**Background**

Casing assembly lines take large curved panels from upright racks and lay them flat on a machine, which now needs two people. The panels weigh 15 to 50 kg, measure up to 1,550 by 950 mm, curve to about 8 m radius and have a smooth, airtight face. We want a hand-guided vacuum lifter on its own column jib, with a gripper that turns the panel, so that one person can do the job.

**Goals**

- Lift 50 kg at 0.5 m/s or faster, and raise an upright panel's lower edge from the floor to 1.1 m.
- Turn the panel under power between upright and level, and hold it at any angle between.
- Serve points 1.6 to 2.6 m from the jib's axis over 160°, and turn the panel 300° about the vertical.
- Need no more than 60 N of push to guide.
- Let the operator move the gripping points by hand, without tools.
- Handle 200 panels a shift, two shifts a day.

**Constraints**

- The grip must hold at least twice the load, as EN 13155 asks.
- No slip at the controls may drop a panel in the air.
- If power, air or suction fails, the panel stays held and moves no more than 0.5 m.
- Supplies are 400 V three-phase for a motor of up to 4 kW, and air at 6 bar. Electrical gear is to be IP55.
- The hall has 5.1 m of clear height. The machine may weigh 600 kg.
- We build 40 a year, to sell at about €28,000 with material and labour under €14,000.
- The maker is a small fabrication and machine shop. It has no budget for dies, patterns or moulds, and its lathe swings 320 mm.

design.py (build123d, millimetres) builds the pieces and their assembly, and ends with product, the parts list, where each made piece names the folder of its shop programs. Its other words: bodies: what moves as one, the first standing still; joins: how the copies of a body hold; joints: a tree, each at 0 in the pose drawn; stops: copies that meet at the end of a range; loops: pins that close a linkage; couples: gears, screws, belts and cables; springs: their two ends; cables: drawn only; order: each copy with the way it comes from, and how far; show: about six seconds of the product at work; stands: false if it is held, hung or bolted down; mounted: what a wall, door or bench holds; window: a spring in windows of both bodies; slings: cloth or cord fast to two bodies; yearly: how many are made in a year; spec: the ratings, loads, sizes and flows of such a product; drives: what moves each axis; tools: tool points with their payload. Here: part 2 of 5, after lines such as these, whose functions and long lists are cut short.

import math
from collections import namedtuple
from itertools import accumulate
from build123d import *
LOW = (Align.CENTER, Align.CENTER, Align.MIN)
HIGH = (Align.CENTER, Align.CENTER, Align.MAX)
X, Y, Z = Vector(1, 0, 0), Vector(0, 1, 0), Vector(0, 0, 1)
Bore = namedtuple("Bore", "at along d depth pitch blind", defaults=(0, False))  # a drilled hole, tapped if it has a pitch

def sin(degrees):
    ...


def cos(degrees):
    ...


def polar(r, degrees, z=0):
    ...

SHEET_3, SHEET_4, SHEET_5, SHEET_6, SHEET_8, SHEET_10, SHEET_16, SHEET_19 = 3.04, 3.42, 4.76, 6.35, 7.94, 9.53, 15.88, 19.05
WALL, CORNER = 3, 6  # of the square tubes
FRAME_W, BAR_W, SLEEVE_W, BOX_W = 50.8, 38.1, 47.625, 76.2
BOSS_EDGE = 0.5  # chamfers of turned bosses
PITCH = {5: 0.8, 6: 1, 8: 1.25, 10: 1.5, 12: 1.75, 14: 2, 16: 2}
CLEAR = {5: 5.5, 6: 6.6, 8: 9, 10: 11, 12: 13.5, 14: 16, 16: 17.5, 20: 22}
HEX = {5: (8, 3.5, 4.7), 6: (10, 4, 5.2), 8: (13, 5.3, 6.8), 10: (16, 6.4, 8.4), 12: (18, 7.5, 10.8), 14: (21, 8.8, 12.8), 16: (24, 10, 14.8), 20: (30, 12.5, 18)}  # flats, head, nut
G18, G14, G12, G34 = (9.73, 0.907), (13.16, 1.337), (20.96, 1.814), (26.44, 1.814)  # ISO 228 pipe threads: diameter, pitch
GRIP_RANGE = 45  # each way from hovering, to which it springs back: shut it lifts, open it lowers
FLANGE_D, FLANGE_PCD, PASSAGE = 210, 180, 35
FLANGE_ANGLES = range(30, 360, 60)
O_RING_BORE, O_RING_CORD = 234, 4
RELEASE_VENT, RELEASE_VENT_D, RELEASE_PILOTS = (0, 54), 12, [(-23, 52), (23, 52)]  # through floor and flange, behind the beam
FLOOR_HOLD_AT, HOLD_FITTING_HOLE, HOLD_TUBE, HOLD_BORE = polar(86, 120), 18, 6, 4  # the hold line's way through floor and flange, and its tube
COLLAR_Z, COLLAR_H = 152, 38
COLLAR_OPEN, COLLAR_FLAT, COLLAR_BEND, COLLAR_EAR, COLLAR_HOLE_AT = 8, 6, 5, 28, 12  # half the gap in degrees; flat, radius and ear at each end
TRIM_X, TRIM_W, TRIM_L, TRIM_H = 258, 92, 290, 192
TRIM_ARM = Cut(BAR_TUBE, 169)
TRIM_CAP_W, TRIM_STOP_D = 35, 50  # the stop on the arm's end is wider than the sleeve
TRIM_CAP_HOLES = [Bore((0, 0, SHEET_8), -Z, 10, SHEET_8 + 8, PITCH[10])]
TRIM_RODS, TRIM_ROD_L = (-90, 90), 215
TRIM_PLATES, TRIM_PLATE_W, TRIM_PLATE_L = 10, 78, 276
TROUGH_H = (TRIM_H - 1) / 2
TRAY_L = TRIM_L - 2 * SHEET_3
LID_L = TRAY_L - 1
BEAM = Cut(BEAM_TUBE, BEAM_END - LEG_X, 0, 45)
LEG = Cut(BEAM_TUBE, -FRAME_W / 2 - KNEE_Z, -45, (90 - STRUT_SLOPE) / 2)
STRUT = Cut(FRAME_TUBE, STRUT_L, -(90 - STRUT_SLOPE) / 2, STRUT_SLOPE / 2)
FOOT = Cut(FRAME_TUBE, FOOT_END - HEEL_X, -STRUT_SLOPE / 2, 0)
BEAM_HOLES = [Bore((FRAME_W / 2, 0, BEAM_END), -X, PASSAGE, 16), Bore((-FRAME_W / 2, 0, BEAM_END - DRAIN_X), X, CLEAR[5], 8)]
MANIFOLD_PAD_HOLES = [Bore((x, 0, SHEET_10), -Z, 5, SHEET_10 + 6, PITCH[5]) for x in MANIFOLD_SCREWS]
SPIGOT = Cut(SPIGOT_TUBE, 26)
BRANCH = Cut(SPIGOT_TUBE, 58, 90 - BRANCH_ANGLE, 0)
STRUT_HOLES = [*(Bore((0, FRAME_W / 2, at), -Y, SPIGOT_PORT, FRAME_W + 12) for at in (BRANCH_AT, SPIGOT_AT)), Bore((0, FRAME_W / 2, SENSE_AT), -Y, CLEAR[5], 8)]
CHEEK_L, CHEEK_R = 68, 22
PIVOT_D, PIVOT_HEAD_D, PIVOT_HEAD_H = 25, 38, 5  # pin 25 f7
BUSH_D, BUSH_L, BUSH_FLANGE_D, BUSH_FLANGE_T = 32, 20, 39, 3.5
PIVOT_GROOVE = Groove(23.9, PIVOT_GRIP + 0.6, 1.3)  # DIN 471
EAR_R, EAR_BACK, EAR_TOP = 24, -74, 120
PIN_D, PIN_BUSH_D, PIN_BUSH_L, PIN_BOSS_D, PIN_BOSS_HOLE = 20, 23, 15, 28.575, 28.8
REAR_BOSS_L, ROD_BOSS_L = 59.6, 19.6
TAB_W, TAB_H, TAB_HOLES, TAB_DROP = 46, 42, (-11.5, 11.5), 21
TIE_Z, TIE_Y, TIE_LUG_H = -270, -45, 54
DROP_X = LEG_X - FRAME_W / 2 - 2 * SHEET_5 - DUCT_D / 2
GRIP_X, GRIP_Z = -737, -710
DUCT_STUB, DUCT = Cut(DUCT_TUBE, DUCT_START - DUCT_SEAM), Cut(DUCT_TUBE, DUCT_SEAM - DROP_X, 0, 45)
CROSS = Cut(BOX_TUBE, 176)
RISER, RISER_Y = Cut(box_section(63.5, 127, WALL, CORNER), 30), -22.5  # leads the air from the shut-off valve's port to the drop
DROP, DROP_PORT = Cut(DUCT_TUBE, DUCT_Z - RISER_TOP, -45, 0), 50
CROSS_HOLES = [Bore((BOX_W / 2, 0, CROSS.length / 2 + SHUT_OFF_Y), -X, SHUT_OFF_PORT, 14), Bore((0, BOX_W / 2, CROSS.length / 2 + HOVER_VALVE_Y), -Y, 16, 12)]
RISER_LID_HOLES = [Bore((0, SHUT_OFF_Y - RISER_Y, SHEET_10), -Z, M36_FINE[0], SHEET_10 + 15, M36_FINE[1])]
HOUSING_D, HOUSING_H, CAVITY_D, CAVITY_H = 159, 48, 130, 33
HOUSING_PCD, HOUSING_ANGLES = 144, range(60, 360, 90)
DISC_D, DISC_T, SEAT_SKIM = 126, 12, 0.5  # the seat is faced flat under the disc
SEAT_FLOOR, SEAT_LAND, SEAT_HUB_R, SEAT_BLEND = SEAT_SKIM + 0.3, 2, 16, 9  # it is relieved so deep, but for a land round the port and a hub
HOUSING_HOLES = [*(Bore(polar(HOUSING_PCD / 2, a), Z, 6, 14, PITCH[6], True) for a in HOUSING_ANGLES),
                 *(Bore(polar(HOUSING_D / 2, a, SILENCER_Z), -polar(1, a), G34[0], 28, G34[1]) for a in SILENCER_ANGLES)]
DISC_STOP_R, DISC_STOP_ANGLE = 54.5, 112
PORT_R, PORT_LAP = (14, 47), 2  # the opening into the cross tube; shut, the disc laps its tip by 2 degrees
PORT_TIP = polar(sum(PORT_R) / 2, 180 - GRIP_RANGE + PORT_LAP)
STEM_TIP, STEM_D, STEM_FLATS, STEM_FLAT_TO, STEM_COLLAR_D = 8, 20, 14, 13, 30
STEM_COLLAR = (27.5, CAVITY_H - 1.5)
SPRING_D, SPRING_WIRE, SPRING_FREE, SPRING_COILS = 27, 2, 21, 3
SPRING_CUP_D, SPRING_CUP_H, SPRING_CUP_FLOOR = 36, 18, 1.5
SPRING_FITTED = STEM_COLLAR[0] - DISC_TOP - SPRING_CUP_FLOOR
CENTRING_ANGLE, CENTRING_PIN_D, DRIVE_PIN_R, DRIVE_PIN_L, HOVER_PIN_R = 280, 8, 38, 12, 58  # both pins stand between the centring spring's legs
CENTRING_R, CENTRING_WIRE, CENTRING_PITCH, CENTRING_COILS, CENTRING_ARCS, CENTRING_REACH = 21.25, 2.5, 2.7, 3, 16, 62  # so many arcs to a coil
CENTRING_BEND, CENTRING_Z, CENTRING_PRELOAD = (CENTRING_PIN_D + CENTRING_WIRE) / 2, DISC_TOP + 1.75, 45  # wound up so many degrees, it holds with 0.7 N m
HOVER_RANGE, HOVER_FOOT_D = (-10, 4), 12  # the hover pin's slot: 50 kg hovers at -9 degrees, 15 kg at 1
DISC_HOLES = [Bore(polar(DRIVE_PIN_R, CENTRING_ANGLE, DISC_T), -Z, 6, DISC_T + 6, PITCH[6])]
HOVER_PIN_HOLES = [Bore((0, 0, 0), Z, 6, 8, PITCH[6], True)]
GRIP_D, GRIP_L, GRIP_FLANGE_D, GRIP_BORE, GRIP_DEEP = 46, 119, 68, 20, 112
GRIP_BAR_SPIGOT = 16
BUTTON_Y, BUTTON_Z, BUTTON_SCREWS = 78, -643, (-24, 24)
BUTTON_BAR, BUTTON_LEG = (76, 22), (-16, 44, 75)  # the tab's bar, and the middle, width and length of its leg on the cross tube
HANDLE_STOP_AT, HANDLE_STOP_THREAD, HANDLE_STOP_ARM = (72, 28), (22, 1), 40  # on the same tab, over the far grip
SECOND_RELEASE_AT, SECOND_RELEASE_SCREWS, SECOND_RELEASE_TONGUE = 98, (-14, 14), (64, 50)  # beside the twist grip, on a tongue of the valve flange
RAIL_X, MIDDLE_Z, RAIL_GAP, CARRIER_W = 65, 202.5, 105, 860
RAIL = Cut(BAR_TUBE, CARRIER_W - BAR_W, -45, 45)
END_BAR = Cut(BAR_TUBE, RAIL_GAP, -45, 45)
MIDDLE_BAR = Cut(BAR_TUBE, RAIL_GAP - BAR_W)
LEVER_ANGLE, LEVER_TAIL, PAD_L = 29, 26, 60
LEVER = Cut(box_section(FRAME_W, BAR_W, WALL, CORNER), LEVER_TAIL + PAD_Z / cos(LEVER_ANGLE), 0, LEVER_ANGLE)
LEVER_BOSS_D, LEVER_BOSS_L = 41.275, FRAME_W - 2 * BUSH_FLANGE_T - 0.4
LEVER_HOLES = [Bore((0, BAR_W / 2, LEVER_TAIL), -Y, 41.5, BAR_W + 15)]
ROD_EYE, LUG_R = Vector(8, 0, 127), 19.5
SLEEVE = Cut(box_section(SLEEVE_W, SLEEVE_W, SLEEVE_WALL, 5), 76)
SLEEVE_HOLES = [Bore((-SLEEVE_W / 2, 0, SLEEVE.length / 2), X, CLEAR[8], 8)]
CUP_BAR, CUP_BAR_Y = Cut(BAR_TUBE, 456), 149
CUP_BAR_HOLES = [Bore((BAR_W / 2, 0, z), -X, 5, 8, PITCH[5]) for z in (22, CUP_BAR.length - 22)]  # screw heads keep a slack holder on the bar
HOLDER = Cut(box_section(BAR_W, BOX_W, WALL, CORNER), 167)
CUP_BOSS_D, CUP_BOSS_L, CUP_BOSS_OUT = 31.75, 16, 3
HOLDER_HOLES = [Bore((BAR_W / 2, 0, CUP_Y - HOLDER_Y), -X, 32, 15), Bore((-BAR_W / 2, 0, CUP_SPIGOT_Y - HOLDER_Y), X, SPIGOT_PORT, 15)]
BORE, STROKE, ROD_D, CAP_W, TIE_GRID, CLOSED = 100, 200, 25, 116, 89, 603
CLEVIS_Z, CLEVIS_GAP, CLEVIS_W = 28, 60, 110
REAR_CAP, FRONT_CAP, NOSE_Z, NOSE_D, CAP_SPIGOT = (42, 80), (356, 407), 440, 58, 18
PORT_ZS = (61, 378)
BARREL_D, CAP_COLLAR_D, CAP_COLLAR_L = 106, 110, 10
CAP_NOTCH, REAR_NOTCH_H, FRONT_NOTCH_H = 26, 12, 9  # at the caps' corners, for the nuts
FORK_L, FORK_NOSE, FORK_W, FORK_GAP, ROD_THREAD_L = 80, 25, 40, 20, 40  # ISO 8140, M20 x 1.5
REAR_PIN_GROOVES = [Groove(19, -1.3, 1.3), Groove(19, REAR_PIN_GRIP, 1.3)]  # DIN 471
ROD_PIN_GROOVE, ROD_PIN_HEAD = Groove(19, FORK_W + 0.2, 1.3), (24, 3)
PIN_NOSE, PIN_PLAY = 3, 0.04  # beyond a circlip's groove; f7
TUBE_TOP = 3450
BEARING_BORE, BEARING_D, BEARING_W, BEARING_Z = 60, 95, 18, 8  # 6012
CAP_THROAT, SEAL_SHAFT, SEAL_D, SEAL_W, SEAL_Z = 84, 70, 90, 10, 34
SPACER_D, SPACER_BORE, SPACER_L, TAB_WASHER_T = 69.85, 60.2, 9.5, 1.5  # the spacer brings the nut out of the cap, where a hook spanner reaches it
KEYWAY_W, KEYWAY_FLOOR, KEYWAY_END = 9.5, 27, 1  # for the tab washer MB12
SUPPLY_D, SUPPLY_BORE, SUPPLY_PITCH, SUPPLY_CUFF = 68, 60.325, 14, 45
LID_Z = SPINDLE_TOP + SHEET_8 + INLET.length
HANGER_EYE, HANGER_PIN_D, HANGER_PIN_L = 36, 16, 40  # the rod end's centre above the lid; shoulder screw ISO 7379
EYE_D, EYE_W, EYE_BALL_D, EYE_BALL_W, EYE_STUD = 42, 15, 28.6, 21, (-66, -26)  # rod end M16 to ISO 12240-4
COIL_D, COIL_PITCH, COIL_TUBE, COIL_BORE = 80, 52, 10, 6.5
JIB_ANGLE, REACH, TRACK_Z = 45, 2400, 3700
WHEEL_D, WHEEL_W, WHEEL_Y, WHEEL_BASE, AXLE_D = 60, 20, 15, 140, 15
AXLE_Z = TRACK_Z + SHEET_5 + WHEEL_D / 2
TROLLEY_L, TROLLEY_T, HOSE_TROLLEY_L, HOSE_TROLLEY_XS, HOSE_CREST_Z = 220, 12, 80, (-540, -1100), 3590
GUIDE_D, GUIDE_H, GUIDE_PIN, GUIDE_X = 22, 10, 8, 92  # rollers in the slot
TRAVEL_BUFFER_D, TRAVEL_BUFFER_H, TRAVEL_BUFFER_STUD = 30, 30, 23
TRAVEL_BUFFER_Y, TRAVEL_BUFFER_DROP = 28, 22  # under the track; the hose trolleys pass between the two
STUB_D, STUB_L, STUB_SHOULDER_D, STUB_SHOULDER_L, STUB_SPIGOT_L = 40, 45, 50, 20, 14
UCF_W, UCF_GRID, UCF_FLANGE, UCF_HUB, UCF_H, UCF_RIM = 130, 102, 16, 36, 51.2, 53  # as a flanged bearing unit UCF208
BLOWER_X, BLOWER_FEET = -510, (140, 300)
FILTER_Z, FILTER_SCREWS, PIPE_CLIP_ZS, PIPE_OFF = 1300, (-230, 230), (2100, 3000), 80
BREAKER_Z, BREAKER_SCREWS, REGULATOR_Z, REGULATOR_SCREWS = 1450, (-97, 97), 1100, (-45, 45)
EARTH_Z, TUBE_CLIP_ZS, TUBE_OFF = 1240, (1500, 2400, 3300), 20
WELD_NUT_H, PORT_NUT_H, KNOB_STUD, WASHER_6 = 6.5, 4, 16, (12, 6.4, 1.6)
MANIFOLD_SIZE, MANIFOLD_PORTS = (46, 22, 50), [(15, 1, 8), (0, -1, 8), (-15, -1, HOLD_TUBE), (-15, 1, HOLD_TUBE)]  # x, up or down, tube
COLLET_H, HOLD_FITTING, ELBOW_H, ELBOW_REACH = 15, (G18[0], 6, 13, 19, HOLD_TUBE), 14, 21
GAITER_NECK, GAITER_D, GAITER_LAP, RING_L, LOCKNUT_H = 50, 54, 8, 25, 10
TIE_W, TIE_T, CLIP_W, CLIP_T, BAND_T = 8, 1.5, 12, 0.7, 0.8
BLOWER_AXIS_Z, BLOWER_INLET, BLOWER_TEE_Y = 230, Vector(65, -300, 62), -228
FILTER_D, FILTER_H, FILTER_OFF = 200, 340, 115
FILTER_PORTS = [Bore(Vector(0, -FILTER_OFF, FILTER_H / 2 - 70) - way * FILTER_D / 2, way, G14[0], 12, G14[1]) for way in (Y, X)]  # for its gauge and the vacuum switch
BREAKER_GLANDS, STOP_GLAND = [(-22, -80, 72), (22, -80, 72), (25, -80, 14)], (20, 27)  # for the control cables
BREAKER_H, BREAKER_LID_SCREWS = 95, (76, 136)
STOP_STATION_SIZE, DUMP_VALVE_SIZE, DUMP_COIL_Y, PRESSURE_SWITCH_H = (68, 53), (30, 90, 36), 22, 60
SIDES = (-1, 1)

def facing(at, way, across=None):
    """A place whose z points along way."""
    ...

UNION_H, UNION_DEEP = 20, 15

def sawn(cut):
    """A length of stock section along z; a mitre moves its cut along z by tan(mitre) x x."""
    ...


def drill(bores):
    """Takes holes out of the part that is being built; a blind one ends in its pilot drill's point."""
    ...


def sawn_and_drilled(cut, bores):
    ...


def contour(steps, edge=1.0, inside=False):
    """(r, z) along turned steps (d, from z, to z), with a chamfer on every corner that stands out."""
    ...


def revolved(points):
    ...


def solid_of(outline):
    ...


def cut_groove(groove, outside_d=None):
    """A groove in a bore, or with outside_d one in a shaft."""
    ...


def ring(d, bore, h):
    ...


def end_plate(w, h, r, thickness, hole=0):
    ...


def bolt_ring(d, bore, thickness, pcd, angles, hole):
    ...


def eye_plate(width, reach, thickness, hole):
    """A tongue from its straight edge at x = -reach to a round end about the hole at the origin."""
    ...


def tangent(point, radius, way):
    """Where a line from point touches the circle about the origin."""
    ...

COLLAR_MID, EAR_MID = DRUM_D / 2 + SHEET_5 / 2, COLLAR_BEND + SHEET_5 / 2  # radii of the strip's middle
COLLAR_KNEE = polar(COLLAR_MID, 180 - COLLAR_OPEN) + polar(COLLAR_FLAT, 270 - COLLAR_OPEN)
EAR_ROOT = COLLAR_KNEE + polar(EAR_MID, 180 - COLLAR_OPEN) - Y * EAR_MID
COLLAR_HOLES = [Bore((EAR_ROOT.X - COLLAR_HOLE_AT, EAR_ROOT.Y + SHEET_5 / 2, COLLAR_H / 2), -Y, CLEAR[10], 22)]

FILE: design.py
def make_collar():
    """A rolled strip with two ears; one bolt draws it shut round the drum."""
    with BuildPart() as collar:
        with BuildSketch():
            with BuildLine():
                hoop = CenterArc((0, 0), COLLAR_MID, 0, 180 - COLLAR_OPEN)
                flat = Line(hoop @ 1, COLLAR_KNEE)
                TangentArc(COLLAR_KNEE, EAR_ROOT, tangent=flat % 1)
                Line(EAR_ROOT, EAR_ROOT - X * COLLAR_EAR)
            trace(line_width=SHEET_5)
            mirror(about=Plane.XZ)
        extrude(amount=COLLAR_H, dir=Z)
        drill(COLLAR_HOLES)
    return collar.part


def make_trim_arm():
    return sawn(TRIM_ARM)


def make_trim_arm_cap():
    with BuildPart() as cap:
        add(end_plate(TRIM_CAP_W, TRIM_CAP_W, CORNER - 1.5, SHEET_8))
        drill(TRIM_CAP_HOLES)
    return cap.part


def make_trim_stop():
    return ring(TRIM_STOP_D, CLEAR[10], SHEET_5)


def trough(length):
    """One half of the trim box: a folded U that lies along y, open toward +z."""
    with BuildPart() as half:
        with BuildSketch(Plane.XZ) as section:
            Rectangle(TRIM_W, TROUGH_H, align=(Align.CENTER, Align.MIN))
            fillet(section.vertices().group_by(Axis.Y)[0], 2 * SHEET_3)
            with Locations((0, SHEET_3)):
                RectangleRounded(TRIM_W - 2 * SHEET_3, TRIM_H, SHEET_3, align=(Align.CENTER, Align.MIN), mode=Mode.SUBTRACT)
        extrude(amount=length / 2, both=True)
        drill([Bore((0, y, 0), Z, CLEAR[10], SHEET_3) for y in TRIM_RODS])
    return half.part


def make_trim_tray():
    return trough(TRAY_L)


def make_trim_lid():
    return trough(LID_L)


def make_trim_end():
    return end_plate(TRIM_W, TRIM_H, 2 * SHEET_3, SHEET_3)


def make_trim_plate():
    with BuildPart() as plate:
        with BuildSketch():
            RectangleRounded(TRIM_PLATE_W, TRIM_PLATE_L, 8)
            with Locations(*((0, y) for y in TRIM_RODS)):
                Circle(6, mode=Mode.SUBTRACT)
        extrude(amount=SHEET_16)
    return plate.part


# ================================================================ C-frame
def make_frame_flange():
    with BuildPart() as flange:
        add(bolt_ring(FLANGE_D, PASSAGE, SHEET_8, FLANGE_PCD, FLANGE_ANGLES, CLEAR[10]))
        drill([Bore((*RELEASE_VENT, 0), Z, RELEASE_VENT_D, SHEET_8), Bore(FLOOR_HOLD_AT, Z, HOLD_FITTING_HOLE, SHEET_8), *(Bore((*at, 0), Z, CLEAR[14], SHEET_8) for at in RELEASE_PILOTS)])
    return flange.part


def make_beam():
    return sawn_and_drilled(BEAM, BEAM_HOLES)


def make_leg():
    return sawn(LEG)


def make_strut():
    return sawn_and_drilled(STRUT, STRUT_HOLES)


def make_foot():
    return sawn(FOOT)


def make_frame_cap():
    return end_plate(FRAME_W, FRAME_W, CORNER, SHEET_5)


def make_cheek():
    return eye_plate(2 * CHEEK_R, CHEEK_L, SHEET_6, PIVOT_D)


def make_cylinder_ear():
    """Lapped on each side of the leg; the cylinder's rear pin is at the origin."""
    top, bottom = (EAR_BACK, EAR_TOP), (EAR_BACK, -2)
    with BuildPart() as ear:
        with BuildSketch():
            Polygon(top, bottom, (-30, -2), tangent((-30, -2), EAR_R, 1), tangent(top, EAR_R, -1), align=None)
            Circle(EAR_R)
            Circle(PIN_BOSS_HOLE / 2, mode=Mode.SUBTRACT)
        extrude(amount=SHEET_4)
    return ear.part


def boss(d, bore, length):
    with BuildPart() as body:
        add(solid_of(contour([(d, 0, length)], BOSS_EDGE)))
        add(solid_of(contour([(bore, 0, length)], BOSS_EDGE, inside=True)), mode=Mode.SUBTRACT)
    return body.part


def make_rear_boss():
    return boss(PIN_BOSS_D, PIN_BUSH_D, REAR_BOSS_L)  # 23 H7


def make_valve_tab():
    with BuildPart() as tab:
        with BuildSketch() as flat:
            Rectangle(TAB_W, TAB_H, align=(Align.CENTER, Align.MAX))
            fillet(flat.vertices().group_by(Axis.Y)[0], 20)
            with Locations(*((x, -TAB_DROP) for x in TAB_HOLES)):
                Circle(CLEAR[5] / 2, mode=Mode.SUBTRACT)
        extrude(amount=SHEET_5)
    return tab.part


def make_manifold_pad():
    """Keeps the screws of manifold and trip valve out of the airtight beam and inlet box."""
    with BuildPart() as pad:
        add(end_plate(MANIFOLD_SIZE[0], FRAME_W - 2 * CORNER - 8, 4, SHEET_10))
        drill(MANIFOLD_PAD_HOLES)
    return pad.part


def make_tie_lug():
    """One on the leg, one on the handle; a bolt holds the two together."""
    with BuildPart() as lug:
        with BuildSketch() as flat:
            with Locations((-14, 0)):
                Rectangle(-TIE_Y + 22, TIE_LUG_H, align=(Align.MIN, Align.CENTER))
            fillet(flat.vertices().group_by(Axis.X)[0], 12)
            Circle(CLEAR[8] / 2, mode=Mode.SUBTRACT)
        extrude(amount=SHEET_5)
    return lug.part


def make_hose_branch():
    return sawn(BRANCH)


def make_hose_spigot():
    return sawn(SPIGOT)


def pin_outline(d, groove, head):
    return contour([(head[0], -head[1], 0), (d - PIN_PLAY, 0, groove.z + groove.width + PIN_NOSE)], 0.8)  # f7


PIVOT_PIN_OUTLINE = pin_outline(PIVOT_D, PIVOT_GROOVE, (PIVOT_HEAD_D, PIVOT_HEAD_H))
ROD_PIN_OUTLINE = pin_outline(PIN_D, ROD_PIN_GROOVE, ROD_PIN_HEAD)
REAR_PIN_OUTLINE = contour([(PIN_D - PIN_PLAY, REAR_PIN_GROOVES[0].z - PIN_NOSE, REAR_PIN_GROOVES[1].z + REAR_PIN_GROOVES[1].width + PIN_NOSE)], 0.8)


def grooved_pin(outline, grooves, d):
    with BuildPart() as pin:
        add(solid_of(outline))
        for groove in grooves:
            cut_groove(groove, d)
    return pin.part


def make_pivot_pin():
    return grooved_pin(PIVOT_PIN_OUTLINE, [PIVOT_GROOVE], PIVOT_D)


def make_rear_pin():
    return grooved_pin(REAR_PIN_OUTLINE, REAR_PIN_GROOVES, PIN_D)


def make_rod_pin():
    return grooved_pin(ROD_PIN_OUTLINE, [ROD_PIN_GROOVE], PIN_D)


# ================================================================ handle and control valve
def make_duct_stub():
    return sawn(DUCT_STUB)


def make_duct():
    return sawn(DUCT)


def make_drop():
    return sawn(DROP)


def make_cross_tube():
    return sawn_and_drilled(CROSS, CROSS_HOLES)


def make_cross_cap():
    with BuildPart() as cap:
        add(end_plate(BOX_W, BOX_W, CORNER, SHEET_6))
        drill([Bore((GRIP_X - DROP_X, 0, 0), Z, GRIP_BAR_SPIGOT + 0.3, SHEET_6)])
    return cap.part


GRIP_BAR_OUTLINE = contour([(GRIP_BAR_SPIGOT, -SHEET_6, 0), (GRIP_BORE, 0, GRIP_DEEP + 6)], 0.8)


def make_grip_bar():
    return solid_of(GRIP_BAR_OUTLINE)


def make_riser():
    return sawn(RISER)


def make_riser_lid():
    with BuildPart() as lid:
        add(end_plate(RISER.section["w"], RISER.section["h"], CORNER, SHEET_10))
        drill([Bore((0, -RISER_Y, 0), Z, DROP_PORT, SHEET_10), *RISER_LID_HOLES])
    return lid.part


def make_button_tab():
    (middle, width, length), (stop_x, stop_y), r = BUTTON_LEG, HANDLE_STOP_AT, HANDLE_STOP_ARM / 2
    with BuildPart() as tab:
        with BuildSketch():
            RectangleRounded(*BUTTON_BAR, 6)
            with Locations((middle, 0)):
                RectangleRounded(width, length, 6, align=(Align.CENTER, Align.MAX))
            Polygon((middle, -2 * r), (stop_x - r, 4 - r), (stop_x + r, stop_y - r), (stop_x + r, stop_y), (stop_x - r, stop_y), (BUTTON_SCREWS[1], BUTTON_BAR[1] / 2), (middle, 0), align=None)
            with Locations(HANDLE_STOP_AT):
                Circle(r)
                Circle(HANDLE_STOP_THREAD[0] / 2 + 0.25, mode=Mode.SUBTRACT)
            with Locations(*((s, 0) for s in BUTTON_SCREWS)):
                Circle(CLEAR[5] / 2, mode=Mode.SUBTRACT)
        extrude(amount=SHEET_5)
    return tab.part


VALVE_SEAT_HOLES = [Bore((0, 0, 0), Z, STEM_TIP, SHEET_6 + 5), Bore(polar(DISC_STOP_R, DISC_STOP_ANGLE), Z, 6, SHEET_6 + 6, PITCH[6])]
SEAT_SCREW_HOLES = [Bore(polar(HOUSING_PCD / 2, a), Z, CLEAR[6], SHEET_6 + 4) for a in HOUSING_ANGLES]


def sector(radii, start, end):
    with BuildSketch(mode=Mode.PRIVATE) as piece:
        Polygon((0, 0), *((p.X, p.Y) for p in (polar(2 * radii[1], a) for a in (start, (start + end) / 2, end))), align=None)
        Circle(radii[1], mode=Mode.INTERSECT)
        Circle(radii[0], mode=Mode.SUBTRACT)
    return piece.sketch


def hover_slot():
    with BuildSketch(mode=Mode.PRIVATE) as slot:
        with BuildLine(mode=Mode.PRIVATE) as middle:
            CenterArc((0, 0), HOVER_PIN_R, CENTRING_ANGLE + HOVER_RANGE[0], HOVER_RANGE[1] - HOVER_RANGE[0])
        SlotArc(middle.edge(), CLEAR[6])
    return slot.sketch


def make_valve_flange():
    """Welded to the cross tube through its window; the seat lies on it in flange sealant, and comes off with the housing."""
    with BuildPart() as flange:
        with BuildSketch():
            Circle(HOUSING_D / 2)
            with Locations((SECOND_RELEASE_AT + 16, 0)):
                RectangleRounded(*SECOND_RELEASE_TONGUE, 8, align=(Align.MAX, Align.CENTER))
            with Locations(*((SECOND_RELEASE_AT, s) for s in SECOND_RELEASE_SCREWS)):
                Circle(CLEAR[5] / 2, mode=Mode.SUBTRACT)
            with Locations((DROP_X - GRIP_X, 0)):
                RectangleRounded(BOX_W - WALL, BOX_W - WALL, CORNER - WALL / 2, mode=Mode.SUBTRACT)
            add(hover_slot(), mode=Mode.SUBTRACT)
            with Locations(polar(DISC_STOP_R, DISC_STOP_ANGLE)):
                Circle(CLEAR[8] / 2, mode=Mode.SUBTRACT)  # for the stop screw's tip
            with Locations(*(bore.at for bore in SEAT_SCREW_HOLES)):
                Circle(CLEAR[6] / 2, mode=Mode.SUBTRACT)
        extrude(amount=SHEET_6)
    return flange.part


def seat_land():
    """All that the disc bears on: the vacuum gets under little more than the port, so the centring spring beats the disc's friction."""
    tip, hub = (PORT_TIP.X, PORT_TIP.Y), SEAT_HUB_R - SEAT_LAND
    wedge = sector((STEM_TIP / 2, PORT_R[1]), 180, 180 + GRIP_RANGE)
    with BuildSketch(mode=Mode.PRIVATE) as land:
        Circle(hub)
        add(wedge)
        Polygon(tip, (-PORT_R[1], 0), (0, 0), tangent(tip, hub, -1), align=None)
        offset(amount=SEAT_LAND)
        fillet(land.vertices().sort_by_distance(polar(SEAT_HUB_R, 180 + GRIP_RANGE))[0], SEAT_BLEND)
    return land.sketch


def make_valve_seat():
    """Closes the cross tube, but for a port whose pointed end lets air in gradually."""
    port, land = sector(PORT_R, 180, 180 + GRIP_RANGE), seat_land()
    with BuildPart() as seat:
        with BuildSketch() as flat:
            Circle(HOUSING_D / 2)
            add(port, mode=Mode.SUBTRACT)
            Polygon((PORT_TIP.X, PORT_TIP.Y), (-PORT_R[1], 0), (-PORT_R[0], 0), align=None, mode=Mode.SUBTRACT)
            fillet(flat.vertices().sort_by_distance(PORT_TIP)[0], 1)
            add(hover_slot(), mode=Mode.SUBTRACT)
        extrude(amount=SHEET_6)
        with Locations((0, 0, SHEET_6)):
            Cylinder(CAVITY_D / 2, SEAT_SKIM, align=HIGH, mode=Mode.SUBTRACT)
        with BuildSketch(Plane.XY.offset(SHEET_6)):
            Circle(CAVITY_D / 2)
            add(land, mode=Mode.SUBTRACT)
        extrude(amount=-SEAT_FLOOR, mode=Mode.SUBTRACT)
        drill([*VALVE_SEAT_HOLES, *SEAT_SCREW_HOLES])
    return seat.part


def make_valve_disc():
    """Turns with the grip over the port. One gap in its rim ends the travel on a screw's head, the other clears the hover pin."""
    window = sector((PORT_R[0] - 0.5, PORT_R[1] + 1), 180 - 2 * GRIP_RANGE + PORT_LAP, 180)
    sweep_past = GRIP_RANGE + 8
    notch = sector((HOVER_PIN_R - HOVER_FOOT_D / 2 - 0.8, DISC_D), CENTRING_ANGLE + HOVER_RANGE[0] - sweep_past, CENTRING_ANGLE + HOVER_RANGE[1] + sweep_past)
    swing = GRIP_RANGE + math.degrees(math.asin(5 / DISC_STOP_R))
    gap = sector((PORT_R[1] - 2, DISC_D), DISC_STOP_ANGLE - swing, DISC_STOP_ANGLE + swing)
    with BuildPart() as disc:
        with BuildSketch():
            Circle(DISC_D / 2)
            add([window, notch, gap], mode=Mode.SUBTRACT)
        extrude(amount=DISC_T)
        with BuildSketch():
            Circle(STEM_D / 2 + 0.15)
            Rectangle(2 * STEM_D, STEM_FLATS + 0.3, mode=Mode.INTERSECT)
        extrude(amount=DISC_T, mode=Mode.SUBTRACT)
        drill(DISC_HOLES)
    return disc.part


HOUSING_OUTLINE = [(HOUSING_D / 2 - 0.5, 0), (HOUSING_D / 2, 0.5), (HOUSING_D / 2, HOUSING_H - 2), (HOUSING_D / 2 - 2, HOUSING_H)]
HOUSING_INSIDE = contour([(CAVITY_D, 0, CAVITY_H), (PIN_BUSH_D, CAVITY_H, HOUSING_H)], 0.5, inside=True)  # 23 H7


def make_valve_housing():
    with BuildPart() as housing:
        add(solid_of(HOUSING_OUTLINE))
        add(solid_of(HOUSING_INSIDE), mode=Mode.SUBTRACT)
        drill(HOUSING_HOLES)
    return housing.part


STEM_OUTLINE = contour([(STEM_TIP - 0.1, -SHEET_6, 0), (STEM_D, 0, STEM_COLLAR[0]), (STEM_COLLAR_D, *STEM_COLLAR), (GRIP_BORE - 0.05, STEM_COLLAR[1], HOUSING_H + 1 + GRIP_DEEP)], 0.5)


def make_valve_stem():
    with BuildPart() as stem:
        add(solid_of(STEM_OUTLINE))
        with Locations(*((0, s * (STEM_FLATS + STEM_D) / 2, 0) for s in (-1, 1))):
            Box(2 * STEM_D, STEM_D, STEM_FLAT_TO, align=LOW, mode=Mode.SUBTRACT)  # two flats drive the disc
    return stem.part


def make_valve_spring():
    return ring(SPRING_D, SPRING_D - 2 * SPRING_WIRE, SPRING_FITTED)


SPRING_CUP_OUTLINE = contour([(SPRING_CUP_D, 0, SPRING_CUP_H)], BOSS_EDGE)
SPRING_CUP_INSIDE = contour([(STEM_D + 0.5, 0, SPRING_CUP_FLOOR), (STEM_COLLAR_D + 0.5, SPRING_CUP_FLOOR, SPRING_CUP_H)], 0.3, inside=True)


def make_spring_cup():
    """The valve spring stands in it, and the centring spring lies round it."""
    with BuildPart() as cup:
        add(solid_of(SPRING_CUP_OUTLINE))
        add(solid_of(SPRING_CUP_INSIDE), mode=Mode.SUBTRACT)
    return cup.part


CENTRING_TIPS = [Vector(CENTRING_REACH, -CENTRING_BEND, 0), Vector(CENTRING_REACH, CENTRING_BEND, CENTRING_COILS * CENTRING_PITCH)]


def make_centring_spring():
    """Its crossed legs close on the drive pin and the hover pin; a turn of the grip either way spreads them and winds it up."""
    with BuildPart() as spring:
        with BuildLine() as wire:
            coil, arcs = Helix(CENTRING_PITCH, CENTRING_TIPS[1].Z, CENTRING_R, mode=Mode.PRIVATE), CENTRING_ARCS * CENTRING_COILS
            for k in range(arcs):
                ThreePointArc(*(coil @ ((k + share) / arcs) for share in (0, 0.5, 1)))
            for end, tip in enumerate(CENTRING_TIPS):
                root = Vector(CENTRING_R + CENTRING_BEND, tip.Y, tip.Z)
                TangentArc(root, coil @ end, tangent=-X)
                Line(root, tip)
        with BuildSketch(Plane(CENTRING_TIPS[0], z_dir=X)):
            Circle(CENTRING_WIRE / 2)
        sweep(path=wire.wire())
    return spring.part


HOVER_PIN_OUTLINE = contour([(HOVER_FOOT_D, 0, DISC_T), (CENTRING_PIN_D, DISC_T, DISC_T + DRIVE_PIN_L + 2)], BOSS_EDGE)


def make_hover_pin():
    """The grip's neutral; a screw from behind clamps it in its slot, where the panel hovers."""
    with BuildPart() as pin:
        add(solid_of(HOVER_PIN_OUTLINE))
        drill(HOVER_PIN_HOLES)
    return pin.part


# ================================================================ cup carrier
def make_rail():
    return sawn(RAIL)


def make_end_bar():
    return sawn(END_BAR)


def make_middle_bar():
    return sawn(MIDDLE_BAR)

def make_lever():
    return sawn_and_drilled(LEVER, LEVER_HOLES)


def make_lever_pad():
    return end_plate(PAD_L, BAR_W, 3, SHEET_5)


def make_lever_cap():
    return end_plate(FRAME_W, BAR_W, CORNER, SHEET_3)


def make_lever_boss():
    return boss(LEVER_BOSS_D, BUSH_D, LEVER_BOSS_L)  # 32 H7


def make_rod_lug():
    """Stands on the backs of the lever and of the lower rail; the rod's pin is at the origin."""
    def on_lever(t):
        return t * sin(LEVER_ANGLE) - FRAME_W / 2 * cos(LEVER_ANGLE) - ROD_EYE.X, t * cos(LEVER_ANGLE) + FRAME_W / 2 * sin(LEVER_ANGLE) - ROD_EYE.Z

    rail = RAIL_X - BAR_W / 2 - ROD_EYE.X
    with BuildPart() as lug:
        with BuildSketch():
            Polygon(on_lever(80), on_lever(118), (LUG_R + 2, 6), (rail, 13), (rail, 36), tangent((rail, 36), LUG_R, 1), tangent(on_lever(80), LUG_R, -1), align=None)
            Circle(LUG_R)
            Circle(PIN_BOSS_HOLE / 2, mode=Mode.SUBTRACT)
        extrude(amount=SHEET_6)
    return lug.part


def make_rod_boss():
    return boss(PIN_BOSS_D, PIN_BUSH_D, ROD_BOSS_L)  # 23 H7


def make_sleeve():
    return sawn_and_drilled(SLEEVE, SLEEVE_HOLES)


def make_cup_bar():
    return sawn_and_drilled(CUP_BAR, CUP_BAR_HOLES)


def make_cup_holder():
    return sawn_and_drilled(HOLDER, HOLDER_HOLES)


def make_holder_cap():
    return end_plate(BAR_W, BOX_W, CORNER, SHEET_3)


def make_cup_boss():
    return boss(CUP_BOSS_D, 16, CUP_BOSS_L)  # M16


# ================================================================ standard parts, plainly
def hexagon(flats, z, height):
    """Adds a hexagon with chamfered corners to the part that is being built."""
    corner = flats / 2 / cos(30)
    with BuildPart(mode=Mode.PRIVATE) as prism:
        with BuildSketch(Plane.XY.offset(z)):
            RegularPolygon(corner, 6)
        extrude(amount=height)
        add(solid_of([(corner + 0.1, z), (corner + 0.1, z + height - flats / 16), (flats / 2 - 0.2, z + height)]), mode=Mode.INTERSECT)
    add(prism.part)


def make_hex_bolt(d, length):
    with BuildPart() as bolt:
        Cylinder(d / 2, length, align=HIGH)
        hexagon(HEX[d][0], 0, HEX[d][1])
    return bolt.part


def make_cap_screw(d, length):
    with BuildPart() as screw:
        Cylinder(d / 2, length, align=HIGH)
        Cylinder(0.75 * d + 0.5, d, align=LOW)
        with BuildSketch(Plane.XY.offset(d)):
            RegularPolygon(round(0.8 * d) / 2, 6, major_radius=False)
        extrude(amount=-0.55 * d, mode=Mode.SUBTRACT)
    return screw.part


def make_shoulder_screw(d, length, thread_d, thread_l, head_d, head_h):
    with BuildPart() as screw:
        add(solid_of([(thread_d / 2, -length - thread_l), (thread_d / 2, -length), (d / 2 - 0.02, -length), (d / 2 - 0.02, 0), (head_d / 2, 0), (head_d / 2, head_h)]))
        with BuildSketch(Plane.XY.offset(head_h)):
            RegularPolygon(d / 4, 6, major_radius=False)
        extrude(amount=-0.55 * head_h, mode=Mode.SUBTRACT)
    return screw.part


def make_button_screw(d, length):
    with BuildPart() as screw:
        add(solid_of([(d / 2, -length), (d / 2, 0), (0.95 * d, 0), (0.95 * d, 0.1 * d), (0.75 * d, 0.35 * d), (0.4 * d, 0.55 * d)]))
        with BuildSketch(Plane.XY.offset(0.55 * d)):
            RegularPolygon(0.3 * d, 6, major_radius=False)
        extrude(amount=-0.3 * d, mode=Mode.SUBTRACT)
    return screw.part


def nut(d, flats, height, crown=0):
    with BuildPart() as body:
        hexagon(flats, 0, height)
        if crown:
            with Locations((0, 0, height)):
                Cone(0.47 * flats, 0.4 * flats, crown, align=LOW)
        Cylinder(d / 2, height + crown, align=LOW, mode=Mode.SUBTRACT)
    return body.part


def make_nut(d):
    return nut(d, HEX[d][0], HEX[d][2])


def make_lock_nut(d):
    return nut(d, HEX[d][0], HEX[d][2], 0.3 * d)


def make_weld_nut():
    return nut(8, 14, WELD_NUT_H)


def make_dome_nut():
    with BuildPart() as dome:
        hexagon(HEX[10][0], 0, 8)
        with Locations((0, 0, 12.4)):
            Cylinder(7.6, 4.4, align=HIGH)
            Sphere(7.6, arc_size1=0, align=LOW)
        Cylinder(5, 12, align=LOW, mode=Mode.SUBTRACT)
    return dome.part


def make_rod(d, length):
    return solid_of([(d / 2, -length), (d / 2, 0)])


def make_dowel(d, length):
    return solid_of(contour([(d, 0, length)], d / 10))


def make_circlip(groove_d, width, thickness, way=1):
    """On a shaft; with way = -1 in a bore."""
    with BuildPart() as clip:
        with BuildSketch():
            Circle(groove_d / 2 + max(way * width, 0))
            Circle(groove_d / 2 + min(way * width, 0), mode=Mode.SUBTRACT)
            Rectangle(groove_d / 6, groove_d, align=(Align.CENTER, Align.MAX), mode=Mode.SUBTRACT)
        extrude(amount=thickness)
    return clip.part


def make_grub_screw():
    with BuildPart() as screw:
        Cylinder(4, 6, align=HIGH)
        with BuildSketch():
            RegularPolygon(2, 6, major_radius=False)
        extrude(amount=-2.4, mode=Mode.SUBTRACT)
    return screw.part


def race(r, z0, z1):
    middle = (z0 + z1) / 2
    return [(r, z0), (r, middle - 4), (r + 4, middle - 4), (r + 4, middle + 4), (r, middle + 4), (r, z1)]


def make_flanged_bush(bore, d, length, flange_d, flange_t):
    return revolved([(bore / 2, flange_t - length), (d / 2, flange_t - length), (d / 2, 0), (flange_d / 2, 0), (flange_d / 2, flange_t), (bore / 2, flange_t)])


def make_o_ring():
    with BuildPart() as cord:
        Torus((O_RING_BORE + O_RING_CORD) / 2, O_RING_CORD / 2)
    return cord.part


def make_tube_plug(w):
    with BuildPart() as plug:
        add(end_plate(w, w, CORNER, 4))
        chamfer(plug.faces().sort_by(Axis.Z)[-1].edges(), 1.5)
        with BuildSketch():
            RectangleRounded(w - 2 * WALL, w - 2 * WALL, CORNER - WALL)
            RectangleRounded(w - 3 * WALL, w - 3 * WALL, 2, mode=Mode.SUBTRACT)
        extrude(amount=-13)
    return plug.part


def make_ring_terminal():
    """The wire leaves along x."""
    with BuildPart() as terminal:
        with BuildSketch():
            Circle(6)
            Rectangle(14, 4.8, align=(Align.MIN, Align.CENTER))
            Circle(3.2, mode=Mode.SUBTRACT)
        extrude(amount=1)
        with Locations(facing((13, 0, 2.8), X)):
            add(ring(6.7, 4.4, 13.5))
    return terminal.part


def make_wing_knob():
    with BuildPart() as knob:
        with BuildSketch(Plane.XZ) as wings:
            Polygon((-9, 4), (9, 4), (28, 10), (28, 24), (10, 21), (-10, 21), (-28, 24), (-28, 10), align=None)
            fillet([v for v in wings.vertices() if abs(v.X) > 20], 5)
        extrude(amount=4.5, both=True)
        add(solid_of([(4, -KNOB_STUD), (4, 0), (10, 0), (11, 20), (9, 23)]))
    return knob.part


def make_band(d, width, thickness, lock):
    """A hose clip or tube clamp, drawn shut; its lock (radial, round, high) lies at +x."""
    with BuildPart() as band:
        Cylinder(d / 2 + thickness, width)
        with Locations((d / 2, 0, 0)):
            Box(*lock, align=(Align.MIN, Align.CENTER, Align.CENTER))
        Cylinder(d / 2, width, mode=Mode.SUBTRACT)
    return band.part


def make_tie(d, bundle):
    """A cable tie round a pipe and the air tubes that lie on its +x side, with its head opposite."""
    apart = (d + bundle) / 2
    lean = math.degrees(math.acos((d - bundle) / 2 / apart))
    with BuildPart() as tie:
        with BuildSketch():
            for grow, mode in ((TIE_T, Mode.ADD), (0, Mode.SUBTRACT)):
                large, small = polar(d / 2 + grow, lean), X * apart + polar(bundle / 2 + grow, lean)
                Circle(d / 2 + grow, mode=mode)
                Polygon((large.X, -large.Y), (small.X, -small.Y), (small.X, small.Y), (large.X, large.Y), align=None, mode=mode)
                with Locations((apart, 0)):
                    Circle(bundle / 2 + grow, mode=mode)
        extrude(amount=TIE_W / 2, both=True)
        with Locations((-d / 2 - TIE_T / 2, 0)):
            Box(6, 11, TIE_W + 3, align=(Align.MAX, Align.CENTER, Align.CENTER))
    return tie.part


def make_push_in(thread, depth, flats, height, tube):
    with BuildPart() as fitting:
        add(solid_of([(thread / 2, -depth), (thread / 2, 0), (0.43 * flats, 0), (0.43 * flats, height - 2.5), (0.35 * flats, height - 2.5), (0.35 * flats, height)]))
        hexagon(flats, 0, flats / 3)
        add(solid_of([(0.3 * tube, -depth), (0.3 * tube, 2.5), (tube / 2, 2.5), (tube / 2, height)]), mode=Mode.SUBTRACT)
    return fitting.part


def make_elbow():
    """Push-in, G1/8; the tube goes in from +x."""
    with BuildPart() as elbow:
        add(solid_of([(G18[0] / 2, -6), (G18[0] / 2, 0), (6.2, 0), (6.2, ELBOW_H + 4.4), (4.2, ELBOW_H + 6.4)]))
        hexagon(13, 0, 5)
        with Locations(facing((0, 0, ELBOW_H), X)):
            Cylinder(5.9, ELBOW_REACH, align=LOW)
        drill([Bore((0, 0, -6), Z, HOLD_BORE, ELBOW_H + 7), Bore((ELBOW_REACH, 0, ELBOW_H), -X, HOLD_TUBE, ELBOW_REACH + 1)])
    return elbow.part


def make_union():
    """A bulkhead union, with the coil in its top; its nut goes on below the plate."""
    with BuildPart() as union:
        add(solid_of([(8, -22), (8, 0), (8.5, 0), (8.5, UNION_H)]))
        hexagon(22, 0, 6)
        add(solid_of([(4, -22), (4, UNION_H - UNION_DEEP), (COIL_TUBE / 2, UNION_H - UNION_DEEP), (COIL_TUBE / 2, UNION_H)]), mode=Mode.SUBTRACT)
    return union.part


def make_gauge(d, height, thread, stand):
    with BuildPart() as gauge:
        add(solid_of([(thread / 2, -8), (thread / 2, 0), (thread * 0.6, 0), (thread * 0.6, stand), (d / 2, stand), (d / 2, height), (d / 2 - 2, height), (d / 2 - 2, height - 2)]))
    return gauge.part


def make_dial(d):
    return solid_of([(d / 2 - 2, -2), (d / 2 - 2, -0.5)])


# ================================================================ bought units overhead and on the column
UCF_SEAT, UCF_MIDDLE, UCF_RING = 80, 21, 21
GRUB_HOLES = [Bore(polar(UCF_RIM / 2, a, UCF_H - 8), -polar(1, a), 8, 7.5, PITCH[8]) for a in (-60, 60)]


def make_bearing_housing():
    with BuildPart() as housing:
        add(end_plate(UCF_W, UCF_W, (UCF_W - UCF_GRID) / 2, UCF_FLANGE))
        with Locations((0, 0, UCF_FLANGE)):
            Cone(49.5, 46, UCF_HUB - UCF_FLANGE, align=LOW)
        with Locations(facing((0, -40, 27), -Y)):
            Cylinder(3, 18, align=LOW)  # grease nipple
        low, high = UCF_MIDDLE - UCF_RING / 2, UCF_MIDDLE + UCF_RING / 2
        add(solid_of([(36, 0), (36, low), *race(UCF_RIM / 2 + 0.05, low, high), (UCF_SEAT / 2, high), (UCF_SEAT / 2, UCF_HUB)]), mode=Mode.SUBTRACT)
        with GridLocations(UCF_GRID, UCF_GRID, 2, 2):
            Hole(CLEAR[14] / 2)
    return housing.part


def make_bearing_insert():
    with BuildPart() as insert:
        add(revolved([(STUB_D / 2, 2), *race(UCF_RIM / 2, 2, 2 * UCF_MIDDLE - 2), (UCF_RIM / 2, UCF_H), (STUB_D / 2, UCF_H)]))
        drill(GRUB_HOLES)
    return insert.part


def make_inner_ring():
    return revolved([(BEARING_BORE / 2, 0), *race(36.5, 0, BEARING_W), (BEARING_BORE / 2, BEARING_W)])


def make_outer_ring():
    return revolved([(BEARING_D / 2, 0), *race(36.55, 0, BEARING_W), (BEARING_D / 2, BEARING_W)])


HANGER_Z = TUBE_TOP + LID_Z + SHEET_8 + HANGER_EYE
HANGER_FORK_W = HANGER_PIN_L - 0.4
GUIDE_PLACES = [Pos(s * GUIDE_X, 0, TRACK_Z + (SHEET_5 - GUIDE_H) / 2) for s in SIDES]


def make_load_trolley():
    top, under, bumper = AXLE_Z + 22, TRACK_Z - 2.5, TRACK_Z - TRAVEL_BUFFER_DROP - TRAVEL_BUFFER_D / 2
    with BuildPart() as body:
        with BuildSketch(Plane.XZ):
            Polygon((-TROLLEY_L / 2, top), (-TROLLEY_L / 2, bumper), (-35, HANGER_Z - 20), (35, HANGER_Z - 20), (TROLLEY_L / 2, bumper), (TROLLEY_L / 2, top), align=None)
        extrude(amount=TROLLEY_T / 2, both=True)
        with Locations((0, 0, under)):
            Box(70, HANGER_FORK_W, under - HANGER_Z + 20, align=HIGH)  # under the flanges, it keeps the wheels from lifting
        with Locations((0, 0, HANGER_Z + EYE_D / 2 + 3)):
            Box(EYE_D + 12, EYE_BALL_W + 0.5, 60, align=HIGH, mode=Mode.SUBTRACT)  # the fork for the rod end
        with Locations((-TROLLEY_L / 2, 0, under)):
            Box(8, 2 * TRAVEL_BUFFER_Y + TRAVEL_BUFFER_D, under - bumper, align=(Align.MIN, Align.CENTER, Align.MAX))  # meets the buffers
        with Locations(*(facing((s * WHEEL_BASE / 2, 0, AXLE_Z), Y) for s in SIDES)):
            Cylinder(AXLE_D / 2, 2 * (WHEEL_Y + WHEEL_W))
        with Locations(*(place * Pos(0, 0, -0.2) for place in GUIDE_PLACES)):
            Box(GUIDE_D + 2, GUIDE_D, GUIDE_H + 0.4, align=LOW, mode=Mode.SUBTRACT)
            Cylinder(GUIDE_PIN / 2, GUIDE_H + 0.4, align=LOW)
        drill([Bore((0, -HANGER_FORK_W / 2, HANGER_Z), Y, HANGER_PIN_D + 0.1, HANGER_FORK_W)])
    return body.part


def make_hanger_eye():
    """A rod end, whose stud points down; its ball lets the swivel follow a pull from any side."""
    with BuildPart() as eye:
        with Locations(Plane.XZ):
            Cylinder(EYE_D / 2, EYE_W)
        add(solid_of([(8, EYE_STUD[0]), (8, EYE_STUD[1]), (7, -EYE_BALL_D / 2 - 2)]))
        Sphere(EYE_BALL_D / 2 + 0.03, mode=Mode.SUBTRACT)
    return eye.part


def make_hanger_ball():
    with BuildPart() as ball:
        Sphere(EYE_BALL_D / 2)
        Box(EYE_D, EYE_D, EYE_BALL_W, mode=Mode.INTERSECT)
        Cylinder(HANGER_PIN_D / 2, EYE_BALL_W, mode=Mode.SUBTRACT)
    return ball.part


def make_trolley_wheel():
    return boss(WHEEL_D, AXLE_D + 0.1, WHEEL_W)


def make_hose_trolley():
    with BuildPart() as body:
        with BuildSketch(Plane.XZ):
            with Locations((0, AXLE_Z)):
                Rectangle(HOSE_TROLLEY_L, 40)
                Rectangle(20, AXLE_Z - HOSE_CREST_Z, align=(Align.CENTER, Align.MAX))
            with Locations((0, HOSE_CREST_Z)):
                Circle(SUPPLY_D / 2 + 5)
                Circle(SUPPLY_D / 2 - 1.2, mode=Mode.SUBTRACT)  # its strap
        extrude(amount=TROLLEY_T / 2, both=True)
        with Locations(facing((0, 0, AXLE_Z), Y)):
            Cylinder(AXLE_D / 2, 2 * WHEEL_Y)
            with Locations(*((0, 0, s * (WHEEL_Y + WHEEL_W / 2)) for s in SIDES)):
                Cylinder(WHEEL_D / 2 - 0.1, WHEEL_W)
    return body.part


def make_shaft_seal():
    """Fitted with its lip toward the outside air, which presses it on."""
    r, outside = SEAL_SHAFT / 2, SEAL_D / 2
    return revolved([(outside, 0), (outside, SEAL_W), (r + 2, SEAL_W), (r + 2, 7), (r, 3), (r + 2.5, 0.5), (r + 3.5, 2), (r + 3, 7), (outside - 2.5, 7), (outside - 2.5, 0)])


def make_spindle_nut():
    with BuildPart() as km:
        add(revolved([(BEARING_BORE / 2, 0), (36.5, 0), (40, 4), (40, 11), (BEARING_BORE / 2, 11)]))
        with PolarLocations(40, 4):
            Box(6, 7, 22, mode=Mode.SUBTRACT)
    return km.part


def make_tab_washer():
    """Its inner tab lies in the spindle's keyway at +x; the tooth opposite is bent into a slot of the nut."""
    with BuildPart() as washer:
        with BuildSketch():
            Circle(36.5)
            with PolarLocations(39.5, 17, start_angle=180):
                Rectangle(7, 6)
            Circle(BEARING_BORE / 2 + 0.05, mode=Mode.SUBTRACT)
            with Locations((KEYWAY_FLOOR + 0.5, 0)):
                Rectangle(5, 8, align=(Align.MIN, Align.CENTER))
            with Locations((-37.1 - TAB_WASHER_T, 0)):
                Rectangle(10, 7, align=(Align.MAX, Align.CENTER), mode=Mode.SUBTRACT)
        extrude(amount=TAB_WASHER_T)
        with Locations((-37.1, 0)):
            Box(TAB_WASHER_T, 6, 8, align=(Align.MAX, Align.CENTER, Align.MIN))
    return washer.part


def make_buffer(d, h, stud_d, stud_l):
    return solid_of([(stud_d / 2, -stud_l), (stud_d / 2, 0), (d / 2, 0), (d / 2, h - 2), (d / 2 - 2, h)])


def make_blower():
    """Side-channel blower; the motor's axis is y, and two silencers lie under it."""
    with BuildPart() as blower:
        with BuildSketch():
            RectangleRounded(BLOWER_FEET[1] + 40, BLOWER_FEET[0] + 40, 10)
            with GridLocations(BLOWER_FEET[1], BLOWER_FEET[0], 2, 2):
                Circle(CLEAR[12] / 2, mode=Mode.SUBTRACT)
        extrude(amount=6)
        with Locations(facing((0, 0, BLOWER_AXIS_Z), Y, X)):
            add(solid_of([(80, -195), (98, -175), (98, -120), (88, -120), (88, 95), (150, 105), (190, 105), (205, 130), (205, 195), (185, 222), (130, 222), (110, 200), (50, 200), (45, 215)]))
            with PolarLocations(94, 20):
                Box(16, 4, 190)  # cooling ribs
        with Locations((0, -20, BLOWER_AXIS_Z + 80)):
            Box(110, 110, 75, align=LOW)  # terminal box
            with Locations(facing((55, 0, 40), X)):
                add(ring(24, 12, 22))  # its gland
        with Locations(*(facing((s * BLOWER_INLET.X, 120, BLOWER_INLET.Z), -Y) for s in SIDES)):
            Cylinder(50, 320, align=LOW)
        Box(2 * BLOWER_INLET.X, BLOWER_FEET[0], BLOWER_INLET.Z, align=LOW)
        with Locations(facing(BLOWER_INLET, Y)):
            Cylinder(SUPPLY_BORE / 2, 110, align=LOW)
        with Locations((BLOWER_INLET.X, BLOWER_TEE_Y, BLOWER_INLET.Z)):
            Cylinder(20, 50, align=LOW)  # the tee for the relief valve
            Cylinder(G34[0] / 2, 50, align=LOW, mode=Mode.SUBTRACT)
        with Locations(facing(BLOWER_INLET, Y), facing((-BLOWER_INLET.X, -200, BLOWER_INLET.Z), Y)):
            Cylinder(26, 150, align=LOW, mode=Mode.SUBTRACT)
    return blower.part


def make_filter():
    """Hangs by its bracket on the column's face at y = 0."""
    half = FILTER_H / 2
    with BuildPart() as can:
        with BuildSketch(Plane.XZ):
            RectangleRounded(60, 2 * FILTER_SCREWS[1] + 40, 8)
            with Locations(*((0, s) for s in FILTER_SCREWS)):
                Circle(CLEAR[6] / 2, mode=Mode.SUBTRACT)
        extrude(amount=5)
        with Locations((0, -5, half - 50), (0, -5, 50 - half)):
            Box(60, 20, 40, align=(Align.CENTER, Align.MAX, Align.CENTER))
        with Locations((0, -FILTER_OFF, 0)):
            add(solid_of([(SUPPLY_BORE / 2, -half - 50), (SUPPLY_BORE / 2, -half), (FILTER_D / 2 - 15, -half), (FILTER_D / 2, 15 - half), (FILTER_D / 2, half - 40), (FILTER_D / 2 + 5, half - 40),
                          (FILTER_D / 2 + 5, half - 10), (FILTER_D / 2 - 10, half), (SUPPLY_BORE / 2, half), (SUPPLY_BORE / 2, half + 50)]))
            add(solid_of([(26, -half - 50), (26, 3 - half), (FILTER_D / 2 - 20, 3 - half), (FILTER_D / 2 - 10, 20 - half), (FILTER_D / 2 - 10, half - 4), (26, half - 4), (26, half + 50)]), mode=Mode.SUBTRACT)
        drill(FILTER_PORTS)
    return can.part


def make_pipe_clip(d, off, width):
    with BuildPart() as clip:
        add(solid_of([(3, -8), (3, 0), (5, 0), (5, off - d / 2)]))
        with Locations(facing((0, 0, off), X)):
            Cylinder(d / 2 + 4, width)
            Cylinder(d / 2 + 0.5, width, mode=Mode.SUBTRACT)
    return clip.part


def make_breaker_box():
    with BuildPart() as box:
        with BuildSketch():
            RectangleRounded(40, 2 * BREAKER_SCREWS[1] + 24, 6)
            with Locations(*((0, s) for s in BREAKER_SCREWS)):
                Circle(CLEAR[6] / 2, mode=Mode.SUBTRACT)
        extrude(amount=4)
        add(end_plate(100, 160, 8, BREAKER_H))
        chamfer(box.faces().sort_by(Axis.Z)[-1].edges(), 4)
        with Locations((0, 0, BREAKER_H)), GridLocations(*BREAKER_LID_SCREWS, 2, 2):  # the lid's slotted screws, sunk in
            add(ring(9, 7, 2).translate(-Z * 2), mode=Mode.SUBTRACT)
            Box(8, 1, 1.2, align=HIGH, mode=Mode.SUBTRACT)
        with Locations(*(facing((s * 25, -80, 40), -Y) for s in SIDES)):
            add(ring(24, 12, 22))  # glands
        with Locations(facing((-25, -80, 14), -Y)):
            add(ring(15, 5, 16))  # for the earth wire
        with Locations(*(facing(at, -Y) for at in BREAKER_GLANDS), facing((STOP_GLAND[0], 80, STOP_GLAND[1]), Y)):
            add(ring(18, 7.5, 20))  # for the control cables
    return box.part


def make_breaker_handle():
    with BuildPart() as handle:
        Cylinder(28, 8, align=LOW)
        with BuildSketch():
            SlotOverall(64, 14, rotation=90)
        extrude(amount=28)
    return handle.part


def wall_bracket():
    with BuildPart() as bracket:
        add(end_plate(2 * REGULATOR_SCREWS[1] + 20, 40, 5, 3))
        drill([Bore((s, 0, 0), Z, CLEAR[6], 3) for s in REGULATOR_SCREWS])
    return bracket.part


def make_stop_station():
    w, h = STOP_STATION_SIZE
    with BuildPart() as box:
        add([wall_bracket(), end_plate(w, w, 5, h)])
        fillet(box.faces().sort_by(Axis.Z)[-1].edges(), 2)
        with Locations(facing((STOP_GLAND[0], -w / 2, STOP_GLAND[1]), -Y)):
            add(ring(18, 7.5, 20))  # gland
    return box.part


def make_stop_button():
    return solid_of([(15, 0), (15, 11), (9, 11), (9, 20), (20, 20), (20, 30), (16, 36), (8, 39)])


PRESSURE_SWITCH_HOLE = Bore((0, -DUMP_COIL_Y, DUMP_VALVE_SIZE[2]), -Z, G14[0], 10, G14[1])


def make_dump_valve():
    """The air passes along y; without current it shuts the inlet and vents the tool's line."""
    w, length, h = DUMP_VALVE_SIZE
    with BuildPart() as valve:
        add([wall_bracket(), end_plate(w, length, 3, h)])
        with Locations((0, DUMP_COIL_Y, h)):
            add(end_plate(w, w + 4, 4, 40))  # solenoid
            with Locations(facing((w / 2, 0, 20), X)):
                add(ring(24, 7.5, 22))  # its plug
        with Locations(facing((-w / 2, DUMP_COIL_Y, TUBE_OFF), -X)):
            Cone(8, 6, 22, align=LOW)  # silencer
        drill([PRESSURE_SWITCH_HOLE, Bore((0, -length / 2, TUBE_OFF), Y, 8, length)])
    return valve.part


def make_pressure_switch():
    with BuildPart() as switch:
        add(solid_of([(G14[0] / 2, -9), (G14[0] / 2, 0), (13, 0), (13, PRESSURE_SWITCH_H - 15), (8, PRESSURE_SWITCH_H - 15), (8, PRESSURE_SWITCH_H)]))
        hexagon(27, 0, 10)
        drill([Bore((0, 0, PRESSURE_SWITCH_H), -Z, 7.5, 15)])
    return switch.part


def make_regulator():
    """Shut-off valve, filter and regulator on one bracket; the air passes along x."""
    with BuildPart() as unit:
        add(wall_bracket())
        add(end_plate(60, 50, 6, 62))
        with Locations(facing((0, 0, 35), Y)):
            add(solid_of([(4, -125), (4, -115), (14, -112), (22, -95), (22, 0), (15, 0), (15, 40), (19, 40), (18, 70)]))
        with Locations((0, 0, 62)):
            Cylinder(20, 22, align=LOW)  # its gauge
        with Locations(facing((0, 0, 35), X)):
            Cylinder(4, 60, mode=Mode.SUBTRACT)
    return unit.part


# ================================================================ tilt cylinder
TIE_RODS = [(i * TIE_GRID / 2, j * TIE_GRID / 2) for i in SIDES for j in SIDES]
PISTON_Z = REAR_CAP[1] + CAP_SPIGOT - CLOSED  # from the rod's pin
SHOULDER_Z = -FORK_L - LOCKNUT_H
CYLINDER_NUT_ZS = (CLEVIS_Z - HEX[10][2], REAR_CAP[0] + REAR_NOTCH_H - HEX[10][2], FRONT_CAP[1] - FRONT_NOTCH_H)
PORTS = [Bore((-CAP_W / 2, 0, z), X, G12[0], 14, G12[1]) for z in PORT_ZS]


def tie_rod_holes():
    with Locations(*TIE_RODS):
        Cylinder(5, 2 * CLOSED, mode=Mode.SUBTRACT)


def cap_details(z, depth, port_z):
    """Notches for the nuts at a cap's corners, and the cushion's screw beside its port."""
    with Locations(*((i * CAP_W / 2, j * CAP_W / 2, z) for i in SIDES for j in SIDES)):
        Box(2 * CAP_NOTCH, 2 * CAP_NOTCH, depth, align=LOW, mode=Mode.SUBTRACT)
    with Locations(facing((-CAP_W / 2, -24, port_z + 8), -X)):
        Cylinder(4, 4, align=LOW)
        with Locations((0, 0, 4)):
            Box(1.2, 8, 2, align=HIGH, mode=Mode.SUBTRACT)


def make_rear_cap():
    with BuildPart() as cap:
        with Locations((0, 0, REAR_CAP[0])):
            add(end_plate(CAP_W, CAP_W, 12, REAR_CAP[1] - REAR_CAP[0]))
            with Locations(*((x, s * CAP_W / 2, 0) for x in (-22, 0, 22) for s in SIDES)):
                Box(15, 30, 24, align=LOW, mode=Mode.SUBTRACT)  # pockets between the ribs
        with Locations((0, 0, REAR_CAP[1])):
            Cylinder(BORE / 2, CAP_SPIGOT, align=LOW)
            add(ring(CAP_COLLAR_D, BARREL_D, CAP_COLLAR_L))
        tie_rod_holes()
        cap_details(REAR_CAP[0], REAR_NOTCH_H, PORT_ZS[0])
        drill([PORTS[0], Bore(PORTS[0].at, X, 12, CAP_W / 2), Bore((0, 0, REAR_CAP[1] + CAP_SPIGOT), -Z, 30, 46)])
    return cap.part
